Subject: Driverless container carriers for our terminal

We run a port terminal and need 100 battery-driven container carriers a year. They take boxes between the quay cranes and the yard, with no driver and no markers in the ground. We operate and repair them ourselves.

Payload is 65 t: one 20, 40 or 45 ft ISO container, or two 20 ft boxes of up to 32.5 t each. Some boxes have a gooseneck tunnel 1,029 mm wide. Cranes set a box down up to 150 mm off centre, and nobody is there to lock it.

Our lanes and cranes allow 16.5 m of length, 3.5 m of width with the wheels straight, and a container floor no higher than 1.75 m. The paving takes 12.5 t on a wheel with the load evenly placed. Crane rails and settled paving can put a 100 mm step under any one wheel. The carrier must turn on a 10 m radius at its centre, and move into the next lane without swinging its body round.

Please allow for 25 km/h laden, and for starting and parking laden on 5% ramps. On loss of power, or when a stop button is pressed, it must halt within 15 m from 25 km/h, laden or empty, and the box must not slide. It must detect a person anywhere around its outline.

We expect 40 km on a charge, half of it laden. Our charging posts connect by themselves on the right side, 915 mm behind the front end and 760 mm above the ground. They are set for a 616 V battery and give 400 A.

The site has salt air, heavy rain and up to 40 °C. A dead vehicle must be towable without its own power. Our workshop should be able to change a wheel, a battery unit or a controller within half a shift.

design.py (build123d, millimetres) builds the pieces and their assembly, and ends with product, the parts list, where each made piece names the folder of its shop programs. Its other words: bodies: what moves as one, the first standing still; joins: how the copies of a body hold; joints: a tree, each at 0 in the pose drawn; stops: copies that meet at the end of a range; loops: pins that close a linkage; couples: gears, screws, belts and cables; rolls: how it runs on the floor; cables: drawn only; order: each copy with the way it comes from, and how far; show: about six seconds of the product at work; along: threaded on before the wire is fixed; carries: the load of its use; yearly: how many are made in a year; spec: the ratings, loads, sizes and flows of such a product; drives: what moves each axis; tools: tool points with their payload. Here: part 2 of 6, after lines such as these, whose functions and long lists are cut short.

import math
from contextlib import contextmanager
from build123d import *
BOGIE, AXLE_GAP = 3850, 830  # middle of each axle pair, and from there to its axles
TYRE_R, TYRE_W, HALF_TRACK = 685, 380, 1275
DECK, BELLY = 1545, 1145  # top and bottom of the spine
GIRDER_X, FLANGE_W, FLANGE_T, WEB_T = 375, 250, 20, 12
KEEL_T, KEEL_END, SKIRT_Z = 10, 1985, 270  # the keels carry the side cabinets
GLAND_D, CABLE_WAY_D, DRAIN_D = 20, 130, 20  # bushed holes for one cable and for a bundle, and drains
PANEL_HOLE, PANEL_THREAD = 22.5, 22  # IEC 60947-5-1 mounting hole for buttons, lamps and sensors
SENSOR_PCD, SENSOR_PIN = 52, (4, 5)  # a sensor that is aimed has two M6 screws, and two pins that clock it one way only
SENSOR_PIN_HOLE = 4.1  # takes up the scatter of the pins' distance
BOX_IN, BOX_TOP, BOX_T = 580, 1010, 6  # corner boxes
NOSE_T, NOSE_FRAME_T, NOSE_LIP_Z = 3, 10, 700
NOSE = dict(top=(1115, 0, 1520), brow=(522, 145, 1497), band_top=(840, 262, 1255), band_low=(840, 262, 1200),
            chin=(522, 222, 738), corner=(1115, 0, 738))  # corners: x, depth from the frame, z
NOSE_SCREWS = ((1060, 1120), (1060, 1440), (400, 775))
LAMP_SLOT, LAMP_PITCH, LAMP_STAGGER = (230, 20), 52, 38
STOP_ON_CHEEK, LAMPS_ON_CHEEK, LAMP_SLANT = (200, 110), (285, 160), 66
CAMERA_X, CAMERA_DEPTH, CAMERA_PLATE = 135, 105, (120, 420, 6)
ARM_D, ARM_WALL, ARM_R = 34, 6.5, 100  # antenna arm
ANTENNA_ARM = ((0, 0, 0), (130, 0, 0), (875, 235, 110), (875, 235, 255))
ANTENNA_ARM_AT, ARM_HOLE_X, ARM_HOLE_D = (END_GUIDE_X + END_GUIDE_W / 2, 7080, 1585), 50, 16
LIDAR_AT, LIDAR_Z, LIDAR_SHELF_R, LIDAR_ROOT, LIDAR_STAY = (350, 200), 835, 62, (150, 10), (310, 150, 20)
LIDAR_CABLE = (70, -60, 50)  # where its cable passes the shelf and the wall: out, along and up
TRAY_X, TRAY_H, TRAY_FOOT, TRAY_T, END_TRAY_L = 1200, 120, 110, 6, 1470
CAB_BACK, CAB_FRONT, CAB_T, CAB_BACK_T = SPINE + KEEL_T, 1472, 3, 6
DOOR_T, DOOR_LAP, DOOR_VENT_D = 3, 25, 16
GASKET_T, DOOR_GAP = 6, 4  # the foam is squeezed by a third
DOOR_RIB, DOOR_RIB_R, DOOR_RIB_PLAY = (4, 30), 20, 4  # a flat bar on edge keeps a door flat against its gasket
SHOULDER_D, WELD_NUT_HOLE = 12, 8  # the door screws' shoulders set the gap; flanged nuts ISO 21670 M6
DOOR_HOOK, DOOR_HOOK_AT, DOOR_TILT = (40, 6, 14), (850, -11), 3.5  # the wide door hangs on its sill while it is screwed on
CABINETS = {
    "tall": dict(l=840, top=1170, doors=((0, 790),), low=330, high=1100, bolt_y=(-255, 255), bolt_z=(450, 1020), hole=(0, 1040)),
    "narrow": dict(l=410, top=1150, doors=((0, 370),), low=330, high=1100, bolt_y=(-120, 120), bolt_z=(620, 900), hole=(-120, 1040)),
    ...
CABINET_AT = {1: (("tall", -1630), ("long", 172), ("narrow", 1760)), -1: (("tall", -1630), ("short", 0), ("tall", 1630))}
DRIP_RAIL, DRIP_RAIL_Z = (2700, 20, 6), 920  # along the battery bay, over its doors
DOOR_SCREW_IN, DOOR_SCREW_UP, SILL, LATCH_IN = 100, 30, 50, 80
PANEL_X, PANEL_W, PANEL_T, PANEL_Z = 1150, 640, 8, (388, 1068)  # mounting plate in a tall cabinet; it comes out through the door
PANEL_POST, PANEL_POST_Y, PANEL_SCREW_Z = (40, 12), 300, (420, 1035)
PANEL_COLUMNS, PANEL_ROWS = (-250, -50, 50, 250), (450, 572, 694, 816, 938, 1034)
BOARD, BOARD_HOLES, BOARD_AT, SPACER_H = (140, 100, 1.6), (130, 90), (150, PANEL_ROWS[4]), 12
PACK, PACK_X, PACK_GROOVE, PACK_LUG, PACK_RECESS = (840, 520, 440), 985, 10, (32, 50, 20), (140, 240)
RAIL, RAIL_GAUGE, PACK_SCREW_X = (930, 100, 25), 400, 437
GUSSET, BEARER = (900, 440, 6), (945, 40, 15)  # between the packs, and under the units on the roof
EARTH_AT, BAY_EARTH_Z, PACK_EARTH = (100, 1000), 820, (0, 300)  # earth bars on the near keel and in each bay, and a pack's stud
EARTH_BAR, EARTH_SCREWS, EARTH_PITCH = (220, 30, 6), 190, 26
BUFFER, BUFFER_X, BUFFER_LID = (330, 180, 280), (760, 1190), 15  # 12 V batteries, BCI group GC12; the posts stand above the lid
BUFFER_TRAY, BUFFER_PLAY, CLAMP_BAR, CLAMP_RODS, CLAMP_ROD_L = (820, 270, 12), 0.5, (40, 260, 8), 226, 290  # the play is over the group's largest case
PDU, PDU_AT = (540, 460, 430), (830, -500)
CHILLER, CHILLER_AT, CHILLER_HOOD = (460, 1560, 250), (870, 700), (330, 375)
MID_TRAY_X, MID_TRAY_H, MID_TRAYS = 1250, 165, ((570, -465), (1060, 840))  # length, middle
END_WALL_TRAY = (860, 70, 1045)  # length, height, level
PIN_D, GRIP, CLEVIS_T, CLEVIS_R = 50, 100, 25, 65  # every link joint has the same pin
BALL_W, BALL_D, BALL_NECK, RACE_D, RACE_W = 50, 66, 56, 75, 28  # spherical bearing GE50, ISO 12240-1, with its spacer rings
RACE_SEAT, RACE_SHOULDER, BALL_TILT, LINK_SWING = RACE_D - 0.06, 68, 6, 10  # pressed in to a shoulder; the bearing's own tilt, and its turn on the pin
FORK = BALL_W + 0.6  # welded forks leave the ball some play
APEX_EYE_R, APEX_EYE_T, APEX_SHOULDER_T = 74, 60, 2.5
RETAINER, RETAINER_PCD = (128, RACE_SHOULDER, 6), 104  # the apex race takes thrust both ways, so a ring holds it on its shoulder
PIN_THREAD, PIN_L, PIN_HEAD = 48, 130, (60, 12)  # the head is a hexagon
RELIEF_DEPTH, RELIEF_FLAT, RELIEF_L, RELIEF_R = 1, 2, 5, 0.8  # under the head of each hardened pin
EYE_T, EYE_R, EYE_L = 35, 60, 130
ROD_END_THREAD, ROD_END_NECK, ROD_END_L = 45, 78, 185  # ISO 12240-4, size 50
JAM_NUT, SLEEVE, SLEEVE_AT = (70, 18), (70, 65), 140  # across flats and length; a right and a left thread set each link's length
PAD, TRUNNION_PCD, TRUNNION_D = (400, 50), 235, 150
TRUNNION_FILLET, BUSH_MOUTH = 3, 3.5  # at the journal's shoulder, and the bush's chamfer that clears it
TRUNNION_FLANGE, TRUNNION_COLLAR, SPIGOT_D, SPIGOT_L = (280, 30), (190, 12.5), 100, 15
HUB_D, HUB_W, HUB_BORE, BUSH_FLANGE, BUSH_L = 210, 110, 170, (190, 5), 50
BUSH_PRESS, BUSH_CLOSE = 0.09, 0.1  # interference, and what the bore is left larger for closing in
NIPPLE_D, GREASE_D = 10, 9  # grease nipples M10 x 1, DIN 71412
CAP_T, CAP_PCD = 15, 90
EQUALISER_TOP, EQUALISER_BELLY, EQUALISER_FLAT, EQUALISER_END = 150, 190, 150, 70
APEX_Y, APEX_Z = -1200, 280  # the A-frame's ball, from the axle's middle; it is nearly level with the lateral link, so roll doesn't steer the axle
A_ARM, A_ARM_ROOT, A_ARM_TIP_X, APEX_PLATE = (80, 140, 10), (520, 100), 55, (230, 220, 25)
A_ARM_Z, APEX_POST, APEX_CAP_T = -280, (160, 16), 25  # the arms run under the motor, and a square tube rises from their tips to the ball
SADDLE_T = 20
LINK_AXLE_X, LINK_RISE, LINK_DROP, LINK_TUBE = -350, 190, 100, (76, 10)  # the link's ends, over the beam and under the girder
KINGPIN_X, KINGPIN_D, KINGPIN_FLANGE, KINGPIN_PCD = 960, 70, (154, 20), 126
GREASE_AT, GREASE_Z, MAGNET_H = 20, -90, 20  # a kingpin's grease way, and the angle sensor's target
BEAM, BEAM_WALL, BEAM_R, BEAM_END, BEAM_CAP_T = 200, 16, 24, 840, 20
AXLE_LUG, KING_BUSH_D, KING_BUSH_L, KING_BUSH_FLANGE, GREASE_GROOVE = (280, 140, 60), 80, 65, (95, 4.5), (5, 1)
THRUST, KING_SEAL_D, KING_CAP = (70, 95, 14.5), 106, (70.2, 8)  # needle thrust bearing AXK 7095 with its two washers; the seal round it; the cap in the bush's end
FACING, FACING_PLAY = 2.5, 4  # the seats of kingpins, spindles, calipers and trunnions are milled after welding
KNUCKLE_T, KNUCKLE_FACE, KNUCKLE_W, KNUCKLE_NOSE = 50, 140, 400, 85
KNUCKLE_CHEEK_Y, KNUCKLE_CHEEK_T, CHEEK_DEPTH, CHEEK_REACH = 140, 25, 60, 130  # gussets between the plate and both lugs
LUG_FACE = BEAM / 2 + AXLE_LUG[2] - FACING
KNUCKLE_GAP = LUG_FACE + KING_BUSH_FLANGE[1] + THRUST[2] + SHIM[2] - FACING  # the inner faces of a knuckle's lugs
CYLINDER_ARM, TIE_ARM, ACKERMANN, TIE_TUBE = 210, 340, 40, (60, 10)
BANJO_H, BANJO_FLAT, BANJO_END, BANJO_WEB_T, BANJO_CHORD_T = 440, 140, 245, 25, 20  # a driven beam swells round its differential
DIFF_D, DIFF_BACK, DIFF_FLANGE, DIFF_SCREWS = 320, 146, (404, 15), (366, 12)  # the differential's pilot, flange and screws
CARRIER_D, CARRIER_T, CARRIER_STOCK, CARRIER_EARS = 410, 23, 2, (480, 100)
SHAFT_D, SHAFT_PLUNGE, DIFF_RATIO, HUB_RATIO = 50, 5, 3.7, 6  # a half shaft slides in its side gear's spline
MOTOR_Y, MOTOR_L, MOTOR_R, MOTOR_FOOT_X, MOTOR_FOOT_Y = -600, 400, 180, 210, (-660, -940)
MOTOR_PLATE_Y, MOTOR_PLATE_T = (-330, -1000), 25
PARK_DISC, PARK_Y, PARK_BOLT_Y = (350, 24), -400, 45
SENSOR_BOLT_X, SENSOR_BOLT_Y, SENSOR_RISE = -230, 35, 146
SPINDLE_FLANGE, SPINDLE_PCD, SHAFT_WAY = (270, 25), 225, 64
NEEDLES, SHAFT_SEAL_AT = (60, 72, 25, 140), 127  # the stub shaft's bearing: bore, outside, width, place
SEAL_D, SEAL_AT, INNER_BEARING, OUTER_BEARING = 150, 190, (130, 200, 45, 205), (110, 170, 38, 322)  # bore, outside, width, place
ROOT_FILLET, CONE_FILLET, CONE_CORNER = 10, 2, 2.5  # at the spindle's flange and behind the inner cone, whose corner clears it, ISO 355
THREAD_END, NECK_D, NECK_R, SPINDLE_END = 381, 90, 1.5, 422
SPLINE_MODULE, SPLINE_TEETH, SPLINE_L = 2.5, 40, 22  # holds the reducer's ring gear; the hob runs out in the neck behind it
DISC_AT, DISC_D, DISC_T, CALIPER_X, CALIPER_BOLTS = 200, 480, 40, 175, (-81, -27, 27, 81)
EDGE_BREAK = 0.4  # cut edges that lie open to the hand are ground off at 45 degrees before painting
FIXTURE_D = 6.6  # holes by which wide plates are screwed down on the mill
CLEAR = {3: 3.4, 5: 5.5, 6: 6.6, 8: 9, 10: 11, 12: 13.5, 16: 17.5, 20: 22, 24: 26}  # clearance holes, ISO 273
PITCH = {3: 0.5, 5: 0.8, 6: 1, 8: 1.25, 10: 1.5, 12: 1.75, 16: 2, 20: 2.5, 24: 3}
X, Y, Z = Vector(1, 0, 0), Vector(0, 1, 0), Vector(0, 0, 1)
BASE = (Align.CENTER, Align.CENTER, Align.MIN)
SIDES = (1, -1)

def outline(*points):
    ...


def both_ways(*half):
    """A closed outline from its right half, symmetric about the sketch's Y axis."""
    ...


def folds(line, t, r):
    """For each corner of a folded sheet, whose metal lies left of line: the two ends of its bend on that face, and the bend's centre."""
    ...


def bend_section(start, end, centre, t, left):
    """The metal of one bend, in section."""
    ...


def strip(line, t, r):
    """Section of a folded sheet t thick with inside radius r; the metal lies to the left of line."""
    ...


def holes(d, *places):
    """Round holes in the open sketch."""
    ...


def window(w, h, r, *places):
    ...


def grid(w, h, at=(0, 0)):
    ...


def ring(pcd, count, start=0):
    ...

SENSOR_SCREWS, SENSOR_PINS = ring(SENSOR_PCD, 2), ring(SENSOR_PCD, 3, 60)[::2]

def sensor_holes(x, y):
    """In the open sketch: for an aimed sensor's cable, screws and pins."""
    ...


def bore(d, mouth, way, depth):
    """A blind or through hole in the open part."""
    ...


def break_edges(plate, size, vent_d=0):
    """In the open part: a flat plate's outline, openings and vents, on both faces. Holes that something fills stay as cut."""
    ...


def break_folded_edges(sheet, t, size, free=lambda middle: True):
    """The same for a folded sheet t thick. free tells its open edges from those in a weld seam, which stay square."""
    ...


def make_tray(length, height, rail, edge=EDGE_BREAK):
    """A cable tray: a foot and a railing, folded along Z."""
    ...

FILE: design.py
def make_end_tray(edge=EDGE_BREAK):
    return make_tray(END_TRAY_L, TRAY_H, 62, edge=edge)


def make_short_tray(edge=EDGE_BREAK):
    return make_tray(MID_TRAYS[0][0], MID_TRAY_H, 50, edge=edge)


def make_long_tray(edge=EDGE_BREAK):
    return make_tray(MID_TRAYS[1][0], MID_TRAY_H, 50, edge=edge)


def make_wall_tray(edge=EDGE_BREAK):
    return make_tray(*END_WALL_TRAY[:2], 22, edge=edge)


def make_lidar_bracket(edge=EDGE_BREAK):
    """A shelf that reaches from the box's wall past the corner."""
    (x, y), r, (behind, ahead) = LIDAR_AT, LIDAR_SHELF_R, LIDAR_ROOT
    with BuildPart() as bracket:
        with BuildSketch() as sketch:
            outline((0, -behind), (x - r, -2 * ahead), (x + r, y - 2 * r), (x + r, y + r), (x - r, y + r), (0, ahead))
            fillet(sketch.vertices().filter_by(lambda v: v.X > 0), 50)
            sensor_holes(x, y)
            holes(GLAND_D, LIDAR_CABLE[:2])
        extrude(amount=BOX_T / 2, both=True)
        break_edges(bracket, edge)
    return bracket.part


def make_lidar_stay(edge=EDGE_BREAK):
    """Props the shelf from the jack arm's cheek, on which its heel lies."""
    reach, drop, bar = LIDAR_STAY
    with BuildPart() as stay:
        with BuildSketch():
            outline((0, -drop), (4 * bar, -drop), (reach, -bar), (reach, 0), (0, 0))
            with BuildSketch(mode=Mode.SUBTRACT) as opening:
                outline((4 * bar, bar - drop), (reach - 2 * bar, -bar), (4 * bar, -bar))
                fillet(opening.vertices(), 5)
        extrude(amount=BOX_T / 2, both=True)
        break_edges(stay, edge)
    return stay.part


def make_camera_plate(edge=EDGE_BREAK):
    """Keeps the two cameras in line."""
    with BuildPart() as plate:
        with BuildSketch():
            RectangleRounded(*CAMERA_PLATE[:2], 10)
            for s in SIDES:
                sensor_holes(0, s * CAMERA_X)
        extrude(amount=CAMERA_PLATE[2] / 2, both=True)
        break_edges(plate, edge)
    return plate.part


def arm_line(hand):
    return [(x, hand * y, z) for x, y, z in ANTENNA_ARM]


def make_antenna_arm(hand):
    line = arm_line(hand)
    with BuildPart() as arm:
        with BuildLine() as path:
            points = [Vector(p) for p in line]
            last = points[0]
            for a, b, c in zip(points, points[1:], points[2:]):
                d, e = (b - a).normalized(), (c - b).normalized()
                back = ARM_R * math.tan(math.radians(d.get_angle(e)) / 2)
                Line(last, b - d * back)
                TangentArc(b - d * back, last := b + e * back, tangent=d)
            Line(last, points[-1])
        with BuildSketch(Plane.YZ):
            Circle(ARM_D / 2)
            Circle(ARM_D / 2 - ARM_WALL, mode=Mode.SUBTRACT)
        sweep(path=path.wire())
        bore(24, line[-1], -Z, 24)
        bore(ARM_HOLE_D, (ARM_HOLE_X, 0, 0), -Z, ARM_D)  # the cable leaves here
    return arm.part


def make_left_antenna_arm():
    return make_antenna_arm(1)


def make_right_antenna_arm():
    return make_antenna_arm(-1)


# The nose: X to the right, Y up, Z out from its frame. NOSE gives the corners of its inside.
def nose_point(name):
    x, depth, z = NOSE[name]
    return Vector(x, z, depth)


def facet(*names):
    """The plane of a cheek, with Z outward, and its corners in that plane."""
    a, b, c = (nose_point(n) for n in names[:3])
    plane = Plane(a, x_dir=b - a, z_dir=(b - a).cross(c - a))
    return plane, [tuple(plane.to_local_coords(nose_point(n)))[:2] for n in names]


CHEEKS = {"Brow cheek": ("top", "brow", "band_top"), "Side cheek": ("top", "band_top", "band_low", "corner"), "Lamp cheek": ("band_low", "chin", "corner")}


def lamp_places():
    return [Location(LAMPS_ON_CHEEK, LAMP_SLANT) * Pos(k * LAMP_STAGGER, k * LAMP_PITCH) for k in range(3)]


def make_cheek(name):
    with BuildPart() as cheek:
        with BuildSketch() as sketch:
            outline(*facet(*CHEEKS[name])[1])
            chamfer(sketch.vertices(), 6)  # the seams meet in these corners
            if name == "Side cheek":
                holes(PANEL_HOLE, STOP_ON_CHEEK)
            if name == "Lamp cheek":
                window(*LAMP_SLOT, 5, *lamp_places())
        extrude(amount=NOSE_T / 2, both=True)
    return cheek.part


def make_brow_cheek():
    return make_cheek("Brow cheek")


def make_side_cheek():
    return make_cheek("Side cheek")


def make_lamp_cheek():
    return make_cheek("Lamp cheek")


def make_nose_shell(edge=EDGE_BREAK):
    """Top, brow, band and face, folded from one blank."""
    corners = [nose_point(n) for n in ("top", "brow", "band_top", "band_low")]
    slope = nose_point("chin") - corners[-1]
    corners.append(corners[-1] + slope * (NOSE_LIP_Z - corners[-1].Y) / slope.Y)
    bends = folds([(c.Z, c.Y) for c in corners], NOSE_T, 1.5 * NOSE_T)
    ends = [Vector(corners[0].Z, corners[0].Y), *[p for start, end, _ in bends for p in (start, end)], Vector(corners[-1].Z, corners[-1].Y)]
    halves = []
    with BuildPart() as shell:
        for k, (a, b) in enumerate(zip(corners, corners[1:])):
            start, run = ends[2 * k], ends[2 * k + 1] - ends[2 * k]
            half = [a.X + (b.X - a.X) * (p - Vector(a.Z, a.Y)).length / Vector(b.Z - a.Z, b.Y - a.Y).length for p in (start, start + run)]
            halves += half
            with BuildSketch(Plane((0, start.Y, start.X), x_dir=X, z_dir=(0, run.X, -run.Y))):
                both_ways((half[1], -run.length), (half[0], 0))
                if k == 0:
                    holes(PANEL_HOLE, *[(s * CAMERA_X, -CAMERA_DEPTH) for s in SIDES])
                    holes(CLEAR[6], *grid(2 * CAMERA_X, SENSOR_PCD, (0, -CAMERA_DEPTH)))
                if k == 2:
                    holes(12, (0, -run.length / 2))
            extrude(amount=NOSE_T)
        for k, (start, end, centre) in enumerate(bends):
            inner, outer = bend_section(start, end, centre, NOSE_T, False)
            with BuildSketch(Plane.ZY):
                with BuildLine():
                    ThreePointArc(*inner)
                    ThreePointArc(*outer)
                    Line(inner[0], outer[0])
                    Line(inner[2], outer[2])
                make_face()
            extrude(amount=min(halves[2 * k + 1:2 * k + 3]), both=True)
        break_folded_edges(shell, NOSE_T, edge, lambda p: abs(p.X) < NOSE_T and p.Y < NOSE_LIP_Z + NOSE_T)  # the lip
    return shell.part


def make_nose_frame(edge=EDGE_BREAK):
    (x, _, top), low = NOSE["top"], NOSE["corner"][2]
    with BuildPart() as frame:
        with BuildSketch():
            both_ways((x + 12, low - 6), (x + 12, top + 5))
            window(2 * x - 170, top - low - 130, 40, (0, (top + low) / 2 + 5))
            holes(10, *[(s * at, z) for at, z in NOSE_SCREWS for s in SIDES])
        extrude(amount=NOSE_FRAME_T / 2, both=True)
        break_edges(frame, edge)
    return frame.part


def make_nose_floor():
    with BuildPart() as floor:
        with BuildSketch():
            both_ways(NOSE["corner"][:2], NOSE["chin"][:2])
            holes(12, (300, 100), (-300, 100))  # drains
        extrude(amount=NOSE_T / 2, both=True)
    return floor.part


# ================================================================ Cabinets. X runs outward from the back, Y up from the floor; they are folded along Z.
CAB_DEPTH = CAB_FRONT - CAB_BACK
PACKS_AT = {kind: cab["packs"] for kind, cab in CABINETS.items() if "packs" in cab}


def door_screws(width):
    if width < 400:
        return [0]
    count = 2 if width < 1000 else 6
    return [(k / (count - 1) - 0.5) * (width - 2 * DOOR_SCREW_IN) for k in range(count)]


def door_latches(width):
    count = 2 if width < 1000 else 4
    return [(k / (count - 1) - 0.5) * (width - 2 * LATCH_IN) for k in range(count)]


def roof_screws():
    middle = CABINET_AT[1][1][1]
    return [p for size, (x, y) in ((PDU, PDU_AT), (CHILLER, CHILLER_AT)) for p in grid(size[0] - 100, size[1] + 36, (x - CAB_BACK, y - middle))]


def make_cabinet_back(kind):
    """Back wall and floor. Along is -Z."""
    cab = CABINETS[kind]
    with BuildPart() as back:
        with BuildSketch():
            add(strip(((0, cab["top"] - SKIRT_Z - CAB_T), (0, 0), (CAB_DEPTH - CAB_T, 0)), CAB_BACK_T, 1.5 * CAB_BACK_T))
        extrude(amount=cab["l"] / 2 - CAB_T, both=True)
        for y in cab["bolt_y"]:
            for z in cab["bolt_z"]:
                bore(CLEAR[10], (0, z - SKIRT_Z, -y), X, CAB_BACK_T)
        bore(CABLE_WAY_D, (0, cab["hole"][1] - SKIRT_Z, -cab["hole"][0] * (-1 if kind == "short" else 1)), X, CAB_BACK_T)
        for s in SIDES if kind in PACKS_AT else ():
            bore(CLEAR[10], (0, BAY_EARTH_Z - SKIRT_Z, s * EARTH_SCREWS / 2), X, CAB_BACK_T)
        for y in PACKS_AT.get(kind, (0,)):
            bore(DRAIN_D, (CAB_DEPTH - 2 * DRAIN_D, 0, -y), Y, CAB_BACK_T)
    return back.part


def make_cabinet_front(kind, edge=EDGE_BREAK):
    """Front wall and roof."""
    cab = CABINETS[kind]
    height, low, high = cab["top"] - SKIRT_Z, cab["low"] - SKIRT_Z, cab["high"] - SKIRT_Z
    with BuildPart() as front:
        with BuildSketch():
            add(strip(((CAB_DEPTH, 0), (CAB_DEPTH, height), (0, height)), CAB_T, 1.5 * CAB_T))
        extrude(amount=cab["l"] / 2 - CAB_T, both=True)
        with BuildSketch(Plane.ZY.offset(-CAB_DEPTH)):
            for y, width in cab["doors"]:
                with Locations((-y, (low + SILL + high - DOOR_LAP) / 2)):
                    RectangleRounded(width - 2 * DOOR_LAP, high - DOOR_LAP - low - SILL, 10)
                with Locations(*[(-y - at, low + DOOR_SCREW_UP) for at in door_screws(width)]):
                    Circle(WELD_NUT_HOLE / 2)
        extrude(amount=CAB_T, mode=Mode.SUBTRACT)
        for x, y in roof_screws() if kind == "long" else ():
            bore(CLEAR[6], (x, height, -y), -Y, CAB_T)
        break_folded_edges(front, CAB_T, edge, lambda p: p.X > CAB_T and abs(p.Z) < cab["l"] / 2 - 2 * CAB_T)  # the lower edge and the door openings
    return front.part


def make_cabinet_end(kind, edge=EDGE_BREAK):
    with BuildPart() as end:
        with BuildSketch() as sketch:
            Rectangle(CAB_DEPTH, CABINETS[kind]["top"] - SKIRT_Z, align=Align.MIN)
            fillet(sketch.vertices(), 6)
        extrude(amount=CAB_T / 2, both=True)
        break_edges(end, edge)
    return end.part


def make_door(kind, width, vents=(), edge=EDGE_BREAK):
    """Origin at the middle of its lower edge."""
    cab = CABINETS[kind]
    with BuildPart() as door:
        with BuildSketch():
            RectangleRounded(width, cab["high"] - cab["low"], 8, align=(Align.CENTER, Align.MIN))
            holes(SHOULDER_D + 1, *[(at, DOOR_SCREW_UP) for at in door_screws(width)])
            for at in vents:  # three pyramids of holes
                holes(DOOR_VENT_D, *[(at + 135 * group + 36 * (k - row / 2), 150 - 30 * row) for group in (-1, 0, 1) for row in range(3) for k in range(row + 1)])
        extrude(amount=DOOR_T / 2, both=True)
        break_edges(door, edge, DOOR_VENT_D)
    return door.part


def make_gasket(kind, width):
    cab = CABINETS[kind]
    height = cab["high"] - cab["low"]
    with BuildPart() as gasket:
        with BuildSketch():
            RectangleRounded(width, height, 8, align=(Align.CENTER, Align.MIN))
            window(width - 2 * DOOR_LAP, height - DOOR_LAP - SILL, 10, (0, (height + SILL - DOOR_LAP) / 2))
            holes(SHOULDER_D, *[(at, DOOR_SCREW_UP) for at in door_screws(width)])
        extrude(amount=GASKET_T / 2, both=True)
    return gasket.part


def rib_line(kind, width):
    """The middle of the bar that runs round a door, just inside its opening; the gap between its ends lets water drain."""
    cab, inset = CABINETS[kind], DOOR_RIB_PLAY + DOOR_RIB[0] / 2
    x, low, high = width / 2 - DOOR_LAP - inset, SILL + inset, cab["high"] - cab["low"] - DOOR_LAP - inset
    return [(DOOR_RIB_R, low, 0), (x, low, 0), (x, high, 0), (-x, high, 0), (-x, low, 0), (-DOOR_RIB_R, low, 0)]


def make_door_rib(kind, width):
    line = rib_line(kind, width)
    with BuildPart() as rib:
        with BuildLine() as path:
            FilletPolyline(*line, radius=DOOR_RIB_R)
        with BuildSketch(Plane(line[0], x_dir=Y, z_dir=X)):
            Rectangle(*DOOR_RIB)
        sweep(path=path.wire())
    return rib.part


DOORS = {("tall", 790): "Tall", ("narrow", 370): "Narrow", ("long", 650): "Vented", ("long", 595): "Middle", ("short", 2280): "Wide"}


def make_tall_cabinet_back():
    return make_cabinet_back("tall")


def make_tall_cabinet_front(edge=EDGE_BREAK):
    return make_cabinet_front("tall", edge=edge)


def make_narrow_cabinet_back():
    return make_cabinet_back("narrow")


def make_narrow_cabinet_front(edge=EDGE_BREAK):
    return make_cabinet_front("narrow", edge=edge)


def make_long_cabinet_back():
    return make_cabinet_back("long")


def make_long_cabinet_front(edge=EDGE_BREAK):
    return make_cabinet_front("long", edge=edge)


def make_short_cabinet_back():
    return make_cabinet_back("short")


def make_short_cabinet_front(edge=EDGE_BREAK):
    return make_cabinet_front("short", edge=edge)


def make_tall_cabinet_end(edge=EDGE_BREAK):
    return make_cabinet_end("tall", edge=edge)


def make_narrow_cabinet_end(edge=EDGE_BREAK):
    return make_cabinet_end("narrow", edge=edge)


def make_bay_cabinet_end(edge=EDGE_BREAK):
    return make_cabinet_end("long", edge=edge)


def make_tall_door(edge=EDGE_BREAK):
    return make_door("tall", CABINETS["tall"]["doors"][0][1], edge=edge)


def make_tall_door_rib():
    return make_door_rib("tall", CABINETS["tall"]["doors"][0][1])


def make_tall_gasket():
    return make_gasket("tall", CABINETS["tall"]["doors"][0][1])


def make_narrow_door(edge=EDGE_BREAK):
    return make_door("narrow", CABINETS["narrow"]["doors"][0][1], edge=edge)


def make_narrow_door_rib():
    return make_door_rib("narrow", CABINETS["narrow"]["doors"][0][1])


def make_narrow_gasket():
    return make_gasket("narrow", CABINETS["narrow"]["doors"][0][1])


def make_vented_door(edge=EDGE_BREAK):
    return make_door("long", CABINETS["long"]["doors"][0][1], (0,), edge=edge)


def make_vented_door_rib():
    return make_door_rib("long", CABINETS["long"]["doors"][0][1])


def make_vented_gasket():
    return make_gasket("long", CABINETS["long"]["doors"][0][1])


def make_middle_door(edge=EDGE_BREAK):
    return make_door("long", CABINETS["long"]["doors"][1][1], edge=edge)


def make_middle_door_rib():
    return make_door_rib("long", CABINETS["long"]["doors"][1][1])


def make_middle_gasket():
    return make_gasket("long", CABINETS["long"]["doors"][1][1])


def make_wide_door(edge=EDGE_BREAK):
    return make_door("short", CABINETS["short"]["doors"][0][1], (-520, 520), edge=edge)


def make_wide_door_rib():
    return make_door_rib("short", CABINETS["short"]["doors"][0][1])


def make_wide_gasket():
    return make_gasket("short", CABINETS["short"]["doors"][0][1])


def make_door_hook():
    """Hangs from the door's rib, behind the sill."""
    length, t, catch = DOOR_HOOK
    with BuildPart() as hook:
        with BuildSketch() as sketch:
            Rectangle(length, DOOR_RIB_PLAY + catch, align=(Align.CENTER, Align.MAX))
            chamfer(sketch.vertices().group_by(Axis.Y)[0], 5)
        extrude(amount=t / 2, both=True)
    return hook.part


POST_FOOT, POST_L = SKIRT_Z + CAB_BACK_T, CABINETS["tall"]["top"] - SKIRT_Z - CAB_T - CAB_BACK_T


def make_panel_post():
    with BuildPart() as post:
        with BuildSketch():
            Rectangle(POST_L, PANEL_POST[0], align=(Align.MIN, Align.CENTER))
            holes(8, *[(z - POST_FOOT, 0) for z in PANEL_SCREW_Z])
        extrude(amount=PANEL_POST[1] / 2, both=True)
    return post.part


def make_mounting_plate():
    with BuildPart() as plate:
        with BuildSketch():
            both_ways(*[(PANEL_W / 2, z) for z in PANEL_Z])
            holes(8, *[(y, z) for y in PANEL_COLUMNS for z in PANEL_ROWS])
            holes(3, *grid(*BOARD_HOLES, BOARD_AT))
            holes(CLEAR[8], *[(s * PANEL_POST_Y, z) for s in SIDES for z in PANEL_SCREW_Z])
        extrude(amount=PANEL_T / 2, both=True)
    return plate.part


RAIL_SCREW, RAIL_TAP = PACK_X + PACK_SCREW_X - CAB_BACK, 26
RAIL_HOLE = ((RAIL_SCREW, RAIL[1], 0), -Y, 10.2, RAIL_TAP + 6, (12, PITCH[12], RAIL_TAP))


def make_pack_rail():
    """Stands on edge. X runs outward from the cabinet's back, Y up from its floor."""
    (length, height, t), wall, stop = RAIL, CAB_BACK_T, PACK_X - PACK[0] / 2 - PACK_LUG[0] - CAB_BACK
    hook = height + PACK_LUG[2] + 0.5
    with BuildPart() as rail:
        with BuildSketch():
            outline((wall + 15, 0), (length, 0), (length, height - 5), (length - 5, height), (stop, height), (stop, hook), (stop + 18, hook), (stop + 28, hook + 4),
                    (stop + 28, hook + 20), (wall, hook + 20), (wall, 15))
            with Locations((length / 2, height / 2)), GridLocations(200, 0, 4, 1):
                RectangleRounded(160, 50, 20, mode=Mode.SUBTRACT)
        extrude(amount=t / 2, both=True)
        drillings([RAIL_HOLE])
    return rail.part


def make_bay_gusset():
    """Carries the floor from the back wall."""
    (reach, height, t), wall = GUSSET, CAB_BACK_T
    with BuildPart() as gusset:
        with BuildSketch():
            outline((wall + 15, wall), (reach, wall), (reach, 60), (60, height), (wall, height), (wall, wall + 15))
        extrude(amount=t / 2, both=True)
    return gusset.part


def make_roof_bearer():
    """X runs outward from the back wall."""
    with BuildPart() as bearer:
        with BuildSketch():
            Rectangle(*BEARER[:2], align=(Align.MIN, Align.CENTER))
            holes(6, *[(x - CAB_BACK_T, 0) for x in sorted({x for x, _ in roof_screws()})])
        extrude(amount=BEARER[2] / 2, both=True)
    return bearer.part


def make_drip_rail():
    with BuildPart() as rail:
        Box(*DRIP_RAIL)
    return rail.part


TRAY_MID = sum(BUFFER_X) / 2


def make_battery_tray():
    """A frame on the cabinet's floor, in which the two 12 V batteries stand."""
    with BuildPart() as tray:
        with BuildSketch():
            RectangleRounded(*BUFFER_TRAY[:2], 10)
            for x in BUFFER_X:
                window(BUFFER[0] + 2 * BUFFER_PLAY, BUFFER[1] + 2 * BUFFER_PLAY, 10, (x - TRAY_MID, 0))
                holes(10, *[(x - TRAY_MID, s * CLAMP_RODS / 2) for s in SIDES])
        extrude(amount=BUFFER_TRAY[2] / 2, both=True)
    return tray.part


def make_battery_clamp():
    with BuildPart() as clamp:
        with BuildSketch():
            RectangleRounded(*CLAMP_BAR[:2], 8)
            holes(CLEAR[10], *[(0, s * CLAMP_RODS / 2) for s in SIDES])
        extrude(amount=CLAMP_BAR[2] / 2, both=True)
    return clamp.part


def make_stop_board():
    with BuildPart() as board:
        with BuildSketch():
            RectangleRounded(BOARD[0], BOARD[1], 3)
            holes(3.2, *grid(*BOARD_HOLES))
        extrude(amount=BOARD[2])
    return board.part


# ================================================================ Suspension
TRUNNION_JOURNAL = TRUNNION_FLANGE[1] + TRUNNION_COLLAR[1]
TRUNNION_END = TRUNNION_JOURNAL + HUB_W + 2 * BUSH_FLANGE[1] + 0.4  # 0.4 of end play
TRUNNION_PROFILE = [(0, -SPIGOT_L), (SPIGOT_D / 2 - 1.02, -SPIGOT_L), (SPIGOT_D / 2 - 0.02, 1 - SPIGOT_L), (SPIGOT_D / 2 - 0.02, 0), (TRUNNION_FLANGE[0] / 2, 0),
                    (TRUNNION_FLANGE[0] / 2, TRUNNION_FLANGE[1]), (TRUNNION_COLLAR[0] / 2, TRUNNION_FLANGE[1]), (TRUNNION_COLLAR[0] / 2, TRUNNION_JOURNAL),
                    (TRUNNION_D / 2 - 0.05, TRUNNION_JOURNAL), (TRUNNION_D / 2 - 0.05, TRUNNION_END - 1), (TRUNNION_D / 2 - 1.05, TRUNNION_END), (0, TRUNNION_END)]


def make_trunnion():
    with BuildPart() as trunnion:
        with BuildSketch(Plane.XZ) as section:
            outline(*TRUNNION_PROFILE)
            fillet(section.vertices().sort_by_distance((TRUNNION_D / 2, TRUNNION_JOURNAL, 0))[0], TRUNNION_FILLET)
        revolve(axis=Axis.Z)
        for x, y in ring(TRUNNION_PCD, 8, 22.5):
            bore(CLEAR[20], (x, y, 0), Z, TRUNNION_FLANGE[1])
        for x, y in ring(CAP_PCD, 4, 45):
            bore(16, (x, y, TRUNNION_END), -Z, 30)
            bore(14, (x, y, TRUNNION_END), -Z, 38)
    return trunnion.part


def make_trunnion_cap():
    with BuildPart() as cap:
        with BuildSketch():
            Circle(BUSH_FLANGE[0] / 2)
            holes(CLEAR[16], *ring(CAP_PCD, 4, 45))
        extrude(amount=CAP_T / 2, both=True)
    return cap.part


def make_equaliser_plate():
    with BuildPart() as plate:
        with BuildSketch() as sketch:
            both_ways((EQUALISER_FLAT, -EQUALISER_BELLY), (AXLE_GAP, -EQUALISER_END), (AXLE_GAP + EQUALISER_END, -EQUALISER_END),
                      (AXLE_GAP + EQUALISER_END, EQUALISER_END), (AXLE_GAP, EQUALISER_END), (EQUALISER_FLAT, EQUALISER_TOP))
            fillet(sketch.vertices().filter_by(lambda v: abs(v.X) > AXLE_GAP + 1), 50)
            holes(HUB_D + 0.2, (0, 0))
            holes(PIN_D, (AXLE_GAP, 0), (-AXLE_GAP, 0))
        extrude(amount=CLEVIS_T / 2, both=True)
    return plate.part


EQUALISER_SPACER, EQUALISER_SPACER_Y = (60, 160, FORK), 480


def make_equaliser_spacer():
    with BuildPart() as spacer:
        Box(*EQUALISER_SPACER)
    return spacer.part


def sleeve(bore_d, outside, length, flange=None, mouth=1):
    """Half section of a sleeve with lead-ins; a flange lies below z = 0, and mouth is the bore's chamfer at that end."""
    r, big = bore_d / 2, outside / 2
    foot = [(r + mouth, -flange[1]), (flange[0] / 2, -flange[1]), (flange[0] / 2, 0), (big, 0)] if flange else [(r + mouth, 0), (big - 1, 0), (big, 1)]
    return [*foot, (big, length - 1), (big - 1, length), (r + 1, length), (r, length - 1), (r, foot[0][1] + mouth)]


HUB_PROFILE = sleeve(HUB_BORE, HUB_D, HUB_W)
BUSH_PROFILE = sleeve(TRUNNION_D + 2 * BUSH_CLOSE, HUB_BORE + BUSH_PRESS, BUSH_L, BUSH_FLANGE, BUSH_MOUTH)
KING_BUSH_PROFILE = sleeve(KINGPIN_D + 0.04 + BUSH_CLOSE, KING_BUSH_D + BUSH_PRESS, KING_BUSH_L, (KING_BUSH_FLANGE[0], KING_BUSH_FLANGE[1] - 0.1))


def make_equaliser_hub():
    with BuildPart() as hub:
        with BuildSketch(Plane.XZ):
            outline(*HUB_PROFILE)
        revolve(axis=Axis.Z)
        bore(NIPPLE_D, (HUB_D / 2, 0, HUB_W / 2), -X, (HUB_D - HUB_BORE) / 2 + 1)  # grease goes in between the bushes
    return hub.part


def make_equaliser_bush():
    with BuildPart() as bush:
        with BuildSketch(Plane.XZ):
            outline(*BUSH_PROFILE)
        revolve(axis=Axis.Z)
    return bush.part


PIN_R, PIN_SHANK = PIN_D / 2 - 0.02, GRIP - 8
PIN_CORNER = math.ceil(PIN_HEAD[0] / math.sqrt(3))
PIN_PROFILE = [(0, PIN_HEAD[1]), (PIN_HEAD[0] / 2 - 1, PIN_HEAD[1]), (PIN_CORNER, PIN_HEAD[1] - 3), (PIN_CORNER, 0), (PIN_R, 0), (PIN_R, 1 - PIN_SHANK),
               (PIN_THREAD / 2, -PIN_SHANK), (PIN_THREAD / 2, 2 - PIN_L), (PIN_THREAD / 2 - 2, -PIN_L), (0, -PIN_L)]


def relieve(section, r):
    """The groove in which the grinding wheel runs out; its rounded root starts no crack in the quench."""
    root = r - RELIEF_DEPTH
    Polygon((r, 0), (root, 0), (root, -RELIEF_FLAT), (r, -RELIEF_L), align=None, mode=Mode.SUBTRACT)
    fillet(section.vertices().sort_by_distance((root, 0, 0))[0], RELIEF_R)

def make_link_pin():
    with BuildPart() as pin:
        with BuildSketch(Plane.XZ) as section:
            outline(*PIN_PROFILE)
            relieve(section, PIN_R)
        revolve(axis=Axis.Z)
        with BuildSketch():
            RegularPolygon(PIN_HEAD[0] / 2, 6, major_radius=False)
        extrude(amount=PIN_L, both=True, mode=Mode.INTERSECT)
    return pin.part


def make_sleeve():
    """Welded on a link's tube. A rod end screws into it at z = 0."""
    with BuildPart() as nut:
        with BuildSketch():
            RegularPolygon(SLEEVE[0] / 2, 6, major_radius=False)
            holes(ROD_END_THREAD, (0, 0))
        extrude(amount=SLEEVE[1])
    return nut.part


def make_right_hand_sleeve():
    return make_sleeve()


def make_left_hand_sleeve():
    return make_sleeve()


APEX_SEAT = APEX_EYE_T - APEX_SHOULDER_T
APEX_FACE, RETAINER_WAY = APEX_SEAT - RACE_W, RETAINER[0] + 2


def make_apex_eye():
    """Its race goes in from +Z, against a shoulder; the retainer lies in a counterbore, level with the race."""
    with BuildPart() as eye:
        with BuildSketch():
            Circle(APEX_EYE_R)
            Rectangle(EYE_L, 2 * APEX_EYE_R, align=(Align.MIN, Align.CENTER))
            holes(RACE_SHOULDER, (0, 0))
            holes(8, *ring(RETAINER_PCD, 6))
        extrude(amount=APEX_EYE_T / 2, both=True)
        bore(RACE_SEAT, (0, 0, APEX_EYE_T / 2), -Z, APEX_SEAT)
        bore(RETAINER_WAY, (0, 0, APEX_EYE_T / 2), -Z, APEX_FACE)
    return eye.part


def make_retainer():
    with BuildPart() as retainer:
        with BuildSketch():
            Circle(RETAINER[0] / 2)
            holes(RETAINER[1], (0, 0))
            holes(CLEAR[8], *ring(RETAINER_PCD, 6))
        extrude(amount=RETAINER[2] / 2, both=True)
    return retainer.part


LINK_ENDS = (Vector(GIRDER_X, 0, BELLY - TYRE_R - LINK_DROP), Vector(LINK_AXLE_X, 0, BEAM / 2 + LINK_RISE))  # on the frame, on the axle
TUBE_AT = SLEEVE_AT + SLEEVE[1]


def make_tube(size, length):
    with BuildPart() as tube:
        Cylinder(size[0] / 2, length)
        Hole(size[0] / 2 - size[1])
    return tube.part


def make_link_tube():
    return make_tube(LINK_TUBE, (LINK_ENDS[0] - LINK_ENDS[1]).length - 2 * TUBE_AT)


def make_outer_tie_tube():
    return make_tube(TIE_TUBE, 2 * (KINGPIN_X - ACKERMANN - TUBE_AT))


def make_inner_tie_tube():
    return make_tube(TIE_TUBE, 2 * (KINGPIN_X + ACKERMANN - TUBE_AT))


APEX_BACK = APEX_Y + APEX_POST[0] / 2 + APEX_PLATE[2]
A_ARM_RUN = Vector(A_ARM_TIP_X - A_ARM_ROOT[0], APEX_BACK - A_ARM_ROOT[1])
A_ARM_MITRE = math.degrees(math.atan(A_ARM_RUN.X / A_ARM_RUN.Y))
A_ARM_TOP = A_ARM_Z + A_ARM[1] / 2
POST_ENDS = (A_ARM_Z - APEX_PLATE[1] / 2, APEX_Z - EYE_L - APEX_CAP_T)


def make_a_frame_arm():
    """Runs along X from the axle; its tip is mitred against the apex plate."""
    w, h, wall = A_ARM
    with BuildPart() as arm:
        with BuildSketch(Plane.YZ):
            RectangleRounded(w, h, 1.5 * wall)
            RectangleRounded(w - 2 * wall, h - 2 * wall, wall / 2, mode=Mode.SUBTRACT)
        extrude(amount=A_ARM_RUN.length + w)
        split(bisect_by=Plane((A_ARM_RUN.length, 0, 0), z_dir=X.rotate(Axis.Z, A_ARM_MITRE)), keep=Keep.BOTTOM)
    return arm.part


def make_apex_plate():
    with BuildPart() as plate:
        Box(*APEX_PLATE)
    return plate.part


def make_apex_post():
    """Open at its foot, where it drains."""
    size, wall = APEX_POST
    with BuildPart() as post:
        with BuildSketch():
            RectangleRounded(size, size, 1.5 * wall)
            RectangleRounded(size - 2 * wall, size - 2 * wall, wall / 2, mode=Mode.SUBTRACT)
        extrude(amount=POST_ENDS[1] - POST_ENDS[0])
    return post.part


def make_apex_cap():
    size, wall = APEX_POST
    with BuildPart() as cap:
        with BuildSketch():
            RectangleRounded(size + 2 * wall, size + 2 * wall, 2.5 * wall)
        extrude(amount=APEX_CAP_T / 2, both=True)
    return cap.part


def make_saddle():
    """Hangs an A-frame arm from the beam. Origin on the arm's axis, at its root."""
    top, half = -BEAM / 2 - A_ARM_Z, A_ARM[1] / 2 - 20
    with BuildPart() as saddle:
        with BuildSketch():
            outline((15, -half), (400, -half), (400, half), (200, top), (15, top))
        extrude(amount=SADDLE_T / 2, both=True)
    return saddle.part


def make_motor_plate():
    (front, back), foot = MOTOR_PLATE_Y, MOTOR_FOOT_X + 40
    with BuildPart() as plate:
        with BuildSketch():
            both_ways((foot, back), (foot, back + 280), (370, front))
            holes(16, *[(s * MOTOR_FOOT_X, y) for s in SIDES for y in MOTOR_FOOT_Y])
            holes(CLEAR[16], *[(PARK_DISC[0] / 2 + 30, PARK_Y + s * PARK_BOLT_Y) for s in SIDES])
            window(260, 1120, 60, (0, front))  # the differential passes here
        extrude(amount=MOTOR_PLATE_T / 2, both=True)
    return plate.part


# ================================================================ Axles. Beams and knuckles are welded from plate, stress relieved, and then machined
def make_idle_beam():
    with BuildPart() as beam:
        with BuildSketch():
            RectangleRounded(BEAM, BEAM, BEAM_R)
            RectangleRounded(BEAM - 2 * BEAM_WALL, BEAM - 2 * BEAM_WALL, BEAM_R - BEAM_WALL, mode=Mode.SUBTRACT)
        extrude(amount=BEAM_END, both=True)
    return beam.part


BANJO_LINE = [(BEAM_END, BEAM / 2), (BANJO_END, BEAM / 2), (BANJO_FLAT, BANJO_H / 2), (-BANJO_FLAT, BANJO_H / 2), (-BANJO_END, BEAM / 2), (-BEAM_END, BEAM / 2)]
BANJO_R, CARRIER_FACE = 3 * BANJO_CHORD_T, BEAM / 2 + CARRIER_T


def make_banjo_web():
    """Runs unbroken from one end of a driven beam to the other."""
    with BuildPart() as web:
        with BuildSketch() as sketch:
            outline(*BANJO_LINE, *[(-x, -z) for x, z in BANJO_LINE])
            fillet(sketch.vertices().filter_by(lambda v: abs(abs(v.X) - BANJO_FLAT) < 0.01), BANJO_R + BANJO_CHORD_T)
            fillet(sketch.vertices().filter_by(lambda v: abs(abs(v.X) - BANJO_END) < 0.01), BANJO_R)
            holes(DIFF_D + 2, (0, 0))
        extrude(amount=BANJO_WEB_T / 2, both=True)
    return web.part


def make_banjo_chord():
    """Top or bottom of a driven beam, between the webs."""
    with BuildPart() as chord:
        with BuildSketch():
            add(strip(BANJO_LINE, BANJO_CHORD_T, BANJO_R))
        extrude(amount=BEAM / 2 - BANJO_WEB_T, both=True)
        bore(DRAIN_D, (0, BANJO_H / 2, 0), -Y, BANJO_CHORD_T)  # drains the beam, and reaches the differential's oil plugs
    return chord.part


CARRIER_FIXTURE = grid(CARRIER_EARS[0] - 30, CARRIER_EARS[1] - 40)


def make_carrier_ring(stock=0):
    """Welded on the front web, then faced and bored for the differential. Its ears hold it on the mill"""
    with BuildPart() as carrier:
        with BuildSketch():
            Circle(CARRIER_D / 2)
            Rectangle(*CARRIER_EARS)
            holes(DIFF_D - 2 * stock, (0, 0))
            holes(12, *ring(*DIFF_SCREWS, 15))
            holes(FIXTURE_D, *CARRIER_FIXTURE)
        extrude(amount=CARRIER_T + CARRIER_STOCK)
        if not stock:
            bore(CARRIER_D + FACING_PLAY, (0, 0, CARRIER_T), Z, CARRIER_STOCK)
    return carrier.part


def make_beam_cap(hole=0):
    """Closes a beam and carries the lugs' load into its side walls."""
    with BuildPart() as cap:
        with BuildSketch():
            RectangleRounded(BEAM, BEAM, BEAM_R)
            if hole:
                holes(hole, (0, 0))
        extrude(amount=BEAM_CAP_T / 2, both=True)
    return cap.part


def make_idle_beam_cap():
    return make_beam_cap()


def make_drive_beam_cap():
    return make_beam_cap(SHAFT_D + 20)


ANCHOR_SPACER = (2 * CLEVIS_R - 20, 100, FORK)


def make_anchor_spacer():
    with BuildPart() as spacer:
        Box(*ANCHOR_SPACER)
    return spacer.part


BUSH_FACE_D = KING_SEAL_D + FACING_PLAY


def make_axle_lug():
    length, width, t = AXLE_LUG
    with BuildPart() as lug:
        with BuildSketch():
            Rectangle(length, width, align=(Align.MAX, Align.CENTER))
            Circle(width / 2)
            holes(KING_BUSH_D, (0, 0))
            holes(8, *[(SENSOR_BOLT_X, s * SENSOR_BOLT_Y) for s in SIDES])
        extrude(amount=t / 2, both=True)
        bore(BUSH_FACE_D, (0, 0, t / 2), -Z, FACING)
    return lug.part


GROOVE_AT = LUG_FACE - (KNUCKLE_GAP + KNUCKLE_T - FACING + GREASE_Z)


def make_kingpin_bush():
    """Its groove spreads the grease, which can leave only through the thrust bearing and its seal."""
    width, depth = GREASE_GROOVE
    with BuildPart() as bush:
        with BuildSketch(Plane.XZ):
            outline(*KING_BUSH_PROFILE)
        revolve(axis=Axis.Z)
        bore(2 * (KING_BUSH_PROFILE[-1][0] + depth), (0, 0, GROOVE_AT - width / 2), Z, width)
    return bush.part


KINGPIN_R, KINGPIN_L = KINGPIN_D / 2 - 0.015, KNUCKLE_GAP + KNUCKLE_T - FACING - BEAM / 2 - 3.5
KINGPIN_PROFILE = [(0, KINGPIN_FLANGE[1]), (KINGPIN_FLANGE[0] / 2 - 1, KINGPIN_FLANGE[1]), (KINGPIN_FLANGE[0] / 2, KINGPIN_FLANGE[1] - 1), (KINGPIN_FLANGE[0] / 2, 0),
                   (KINGPIN_R, 0), (KINGPIN_R, 2 - KINGPIN_L), (KINGPIN_R - 2, -KINGPIN_L), (0, -KINGPIN_L)]


def drillings(rows):
    """Rows of mouth, direction, diameter and depth; with the thread, its pitch and depth if it is tapped."""
    for mouth, way, d, depth, thread in rows:
        bore(d, mouth, way, depth)
        if d < 8:
            with Locations(Plane(Vector(mouth) + way * depth, z_dir=way)):
                Cone(d / 2, 0, d * (0.18 if way.Z else 0.3), align=BASE, mode=Mode.SUBTRACT)  # the drill's point
        if thread:
            bore(thread[0], mouth, way, thread[2])


def kingpin_holes():
    """The grease way from the nipple to the journal, and the seat of the angle sensor's magnet."""
    top = KINGPIN_FLANGE[1]
    return [((GREASE_AT, 0, top), -Z, GREASE_D, top - GREASE_Z + 5, (NIPPLE_D, 1, 12)), ((KINGPIN_D / 2 + 1, 0, GREASE_Z), -X, 4, KINGPIN_D / 2 + 1 - GREASE_AT, None),
            ((0, 0, top), -Z, 6.8, 18, (8, 1.25, 14))]


def make_kingpin():
    with BuildPart() as pin:
        with BuildSketch(Plane.XZ) as section:
            outline(*KINGPIN_PROFILE)
            relieve(section, KINGPIN_R)
        revolve(axis=Axis.Z)
        for x, y in ring(KINGPIN_PCD, 4, 45):
            bore(CLEAR[16], (x, y, 0), Z, KINGPIN_FLANGE[1])
        drillings(kingpin_holes())
    return pin.part


KNUCKLE_LUG_HALF, FACING_W = KNUCKLE_CHEEK_Y + 10, KINGPIN_FLANGE[0] + FACING_PLAY


def make_knuckle_lug(ackermann, facing):
    """Origin on the kingpin, +X outward. A lower lug carries the steering arm, toward +Y. The faced seats are open inward, where the axle slides in."""
    half, nose, shoulder = KNUCKLE_LUG_HALF, KNUCKLE_NOSE, KNUCKLE_FACE - KNUCKLE_T - CHEEK_REACH - 20
    arm = [(shoulder, half)] if ackermann is None else [(80, half + 50), (ackermann + 55, TIE_ARM + 58), (ackermann - 55, TIE_ARM + 58)]
    with BuildPart() as lug:
        with BuildSketch() as sketch:
            outline((KNUCKLE_FACE, -half), (KNUCKLE_FACE, half), *arm, (-nose, 55), (-nose, -55), (shoulder, -half))
            fillet(sketch.vertices().filter_by(lambda v: v.X < KNUCKLE_FACE - 1), 25)
            holes(KINGPIN_D, (0, 0))
            holes(16, *ring(KINGPIN_PCD, 4, 45))
            holes(FIXTURE_D, *grid(130, 200, (40, 0)))
            if ackermann is not None:
                holes(PIN_D, (0, CYLINDER_ARM), (ackermann, TIE_ARM))
                holes(FIXTURE_D, (ackermann / 2, (CYLINDER_ARM + TIE_ARM) / 2))
        extrude(amount=KNUCKLE_T / 2, both=True)
        for s in SIDES if facing else ():
            with BuildSketch(Plane.XY.offset(s * KNUCKLE_T / 2)):
                Circle(FACING_W / 2)
                Rectangle(2 * nose, FACING_W, align=(Align.MAX, Align.CENTER))
            extrude(amount=-s * facing, mode=Mode.SUBTRACT)
    return lug.part


def make_upper_knuckle_lug(facing=FACING):
    return make_knuckle_lug(None, facing)


def make_outer_steering_arm(facing=FACING):
    return make_knuckle_lug(-ACKERMANN, facing)


def make_inner_steering_arm(facing=FACING):
    return make_knuckle_lug(ACKERMANN, facing)


def make_knuckle_cheek():
    """X runs inward from the knuckle plate, Y up from midway between the lugs."""
    half = KNUCKLE_GAP
    upper = [(CHEEK_DEPTH, CHEEK_DEPTH), (CHEEK_REACH, half - 20), (CHEEK_REACH, half), (15, half), (0, half - 15)]
    with BuildPart() as cheek:
        with BuildSketch() as sketch:
            outline(*upper, *[(x, -y) for x, y in reversed(upper)])
            fillet(sketch.vertices().filter_by(lambda v: abs(v.X - CHEEK_DEPTH) < 0.01), 80)
        extrude(amount=KNUCKLE_CHEEK_T / 2, both=True)
    return cheek.part


KNUCKLE_BAND = SPINDLE_FLANGE[0] + 6


def make_knuckle_plate(facing=FACING):
    """The spindle and the caliper sit on a band that is faced right across it."""
    half = KNUCKLE_W / 2 + 5
    with BuildPart() as plate:
        with BuildSketch():
            both_ways((KNUCKLE_CHEEK_Y, -KNUCKLE_GAP), (half, -95), (half, 95), (KNUCKLE_CHEEK_Y, KNUCKLE_GAP))
            holes(SPIGOT_D, (0, 0))
            holes(20, *ring(SPINDLE_PCD, 8, 22.5))
            holes(FIXTURE_D, *grid(180, KNUCKLE_BAND + 40))
            holes(CLEAR[20], *[(s * CALIPER_X, z) for s in SIDES for z in CALIPER_BOLTS])
        extrude(amount=KNUCKLE_T / 2, both=True)
        if facing:
            with BuildSketch(Plane.XY.offset(KNUCKLE_T / 2)):
                Rectangle(2 * half, KNUCKLE_BAND)
            extrude(amount=-facing, mode=Mode.SUBTRACT)
    return plate.part


SPINDLE_BACK, SPINDLE_COLLAR = KNUCKLE_FACE - SPIGOT_L, KNUCKLE_FACE + SPINDLE_FLANGE[1]
INNER_R, OUTER_R = INNER_BEARING[0] / 2 - 0.025, OUTER_BEARING[0] / 2 - 0.025  # a wheel's cones are a sliding fit
NEEDLE_R, NEEDLE_END = NEEDLES[1] / 2 - 0.02, NEEDLES[3] + NEEDLES[2]
SPLINE_R, SPLINE_AT = SPLINE_MODULE * (SPLINE_TEETH / 2 + 1), SPINDLE_END - SPLINE_L
SPINDLE_PROFILE = [(NEEDLE_R + 1, SPINDLE_BACK), (SPIGOT_D / 2 - 1.02, SPINDLE_BACK), (SPIGOT_D / 2 - 0.02, SPINDLE_BACK + 1), (SPIGOT_D / 2 - 0.02, KNUCKLE_FACE),
                   (SPINDLE_FLANGE[0] / 2, KNUCKLE_FACE), (SPINDLE_FLANGE[0] / 2, SPINDLE_COLLAR), (SEAL_D / 2, SPINDLE_COLLAR), (SEAL_D / 2, INNER_BEARING[3] - 2),
                   (SEAL_D / 2 - 1, INNER_BEARING[3]), (INNER_R, INNER_BEARING[3]), (INNER_R, INNER_BEARING[3] + INNER_BEARING[2] + 5), (OUTER_R, OUTER_BEARING[3] - 10),
                   (OUTER_R, THREAD_END - 2), (OUTER_R - 2, THREAD_END), (NECK_D / 2, THREAD_END), (NECK_D / 2, SPLINE_AT),
                   (SPLINE_R, SPLINE_AT), (SPLINE_R, SPINDLE_END - 1), (SPLINE_R - 1, SPINDLE_END), (SHAFT_WAY / 2, SPINDLE_END),
                   (SHAFT_WAY / 2, NEEDLE_END), (NEEDLE_R, NEEDLE_END), (NEEDLE_R, SPINDLE_BACK + 1)]


def spline_gaps(root, tip, backlash=0, module=SPLINE_MODULE, teeth=SPLINE_TEETH, pressure_angle=20):
    """The gaps between a spline's teeth, as a sketch; their flanks are involutes."""
    pitch = module * teeth / 2
    base = pitch * math.cos(math.radians(pressure_angle))

    def flank(r, side):
        involute = lambda radius: math.sqrt((radius / base) ** 2 - 1) - math.acos(base / radius)
        angle = side * ((math.pi * module / 4 - backlash / 2) / pitch + involute(max(r, base)) - involute(pitch))
        return r * math.cos(angle), r * math.sin(angle)

    with BuildSketch(mode=Mode.PRIVATE) as gap:
        with BuildLine():
            for s in SIDES:
                ThreePointArc(flank(root, s), flank(pitch, s), flank(tip, s))
            for r in (root, tip):
                ThreePointArc(flank(r, 1), (r, 0), flank(r, -1))
        make_face()
    return Sketch([gap.face().rotate(Axis.Z, 360 * (k + 0.5) / teeth) for k in range(teeth)])


def make_spindle():
    """Z runs outward from the kingpin. The spline on its nose holds the hub reducer's ring gear."""
    with BuildPart() as spindle:
        with BuildSketch(Plane.XZ) as section:
            outline(*SPINDLE_PROFILE)
            fillet(section.vertices().filter_by(lambda v: abs(v.X - NECK_D / 2) < 0.01), NECK_R)
            fillet(section.vertices().sort_by_distance((SEAL_D / 2, SPINDLE_COLLAR, 0))[0], ROOT_FILLET)
            fillet(section.vertices().sort_by_distance((INNER_R, INNER_BEARING[3], 0))[0], CONE_FILLET)
        revolve(axis=Axis.Z)
        for x, y in ring(SPINDLE_PCD, 8, 22.5):
            bore(CLEAR[20], (x, y, KNUCKLE_FACE), Z, SPINDLE_FLANGE[1])
        with BuildSketch(Plane.XY.offset(SPINDLE_END)):
            add(spline_gaps(SPLINE_R - 2.25 * SPLINE_MODULE, SPLINE_R + 0.2))
        extrude(amount=-SPLINE_L - 2, mode=Mode.SUBTRACT)
    return spindle.part


def make_sensor_bracket():
    """Reaches over the upper kingpin. X runs outward from the kingpin, Y up from the axle lug."""
    with BuildPart() as bracket:
        with BuildSketch():
            add(strip(((SENSOR_BOLT_X - 25, 0), (SENSOR_BOLT_X + 45, 0), (SENSOR_BOLT_X + 45, SENSOR_RISE), (42, SENSOR_RISE)), TRAY_T, 1.5 * TRAY_T))
        extrude(amount=SENSOR_BOLT_Y + 18, both=True)
        for s in SIDES:
            bore(CLEAR[8], (SENSOR_BOLT_X, 0, s * SENSOR_BOLT_Y), Y, TRAY_T)
        with BuildSketch(Plane.XZ.offset(-SENSOR_RISE)):
            Circle(PANEL_HOLE / 2)
            for d, places in ((CLEAR[6], SENSOR_SCREWS), (SENSOR_PIN_HOLE, SENSOR_PINS)):
                with Locations(*places):
                    Circle(d / 2)
        extrude(amount=-TRAY_T, mode=Mode.SUBTRACT)
    return bracket.part
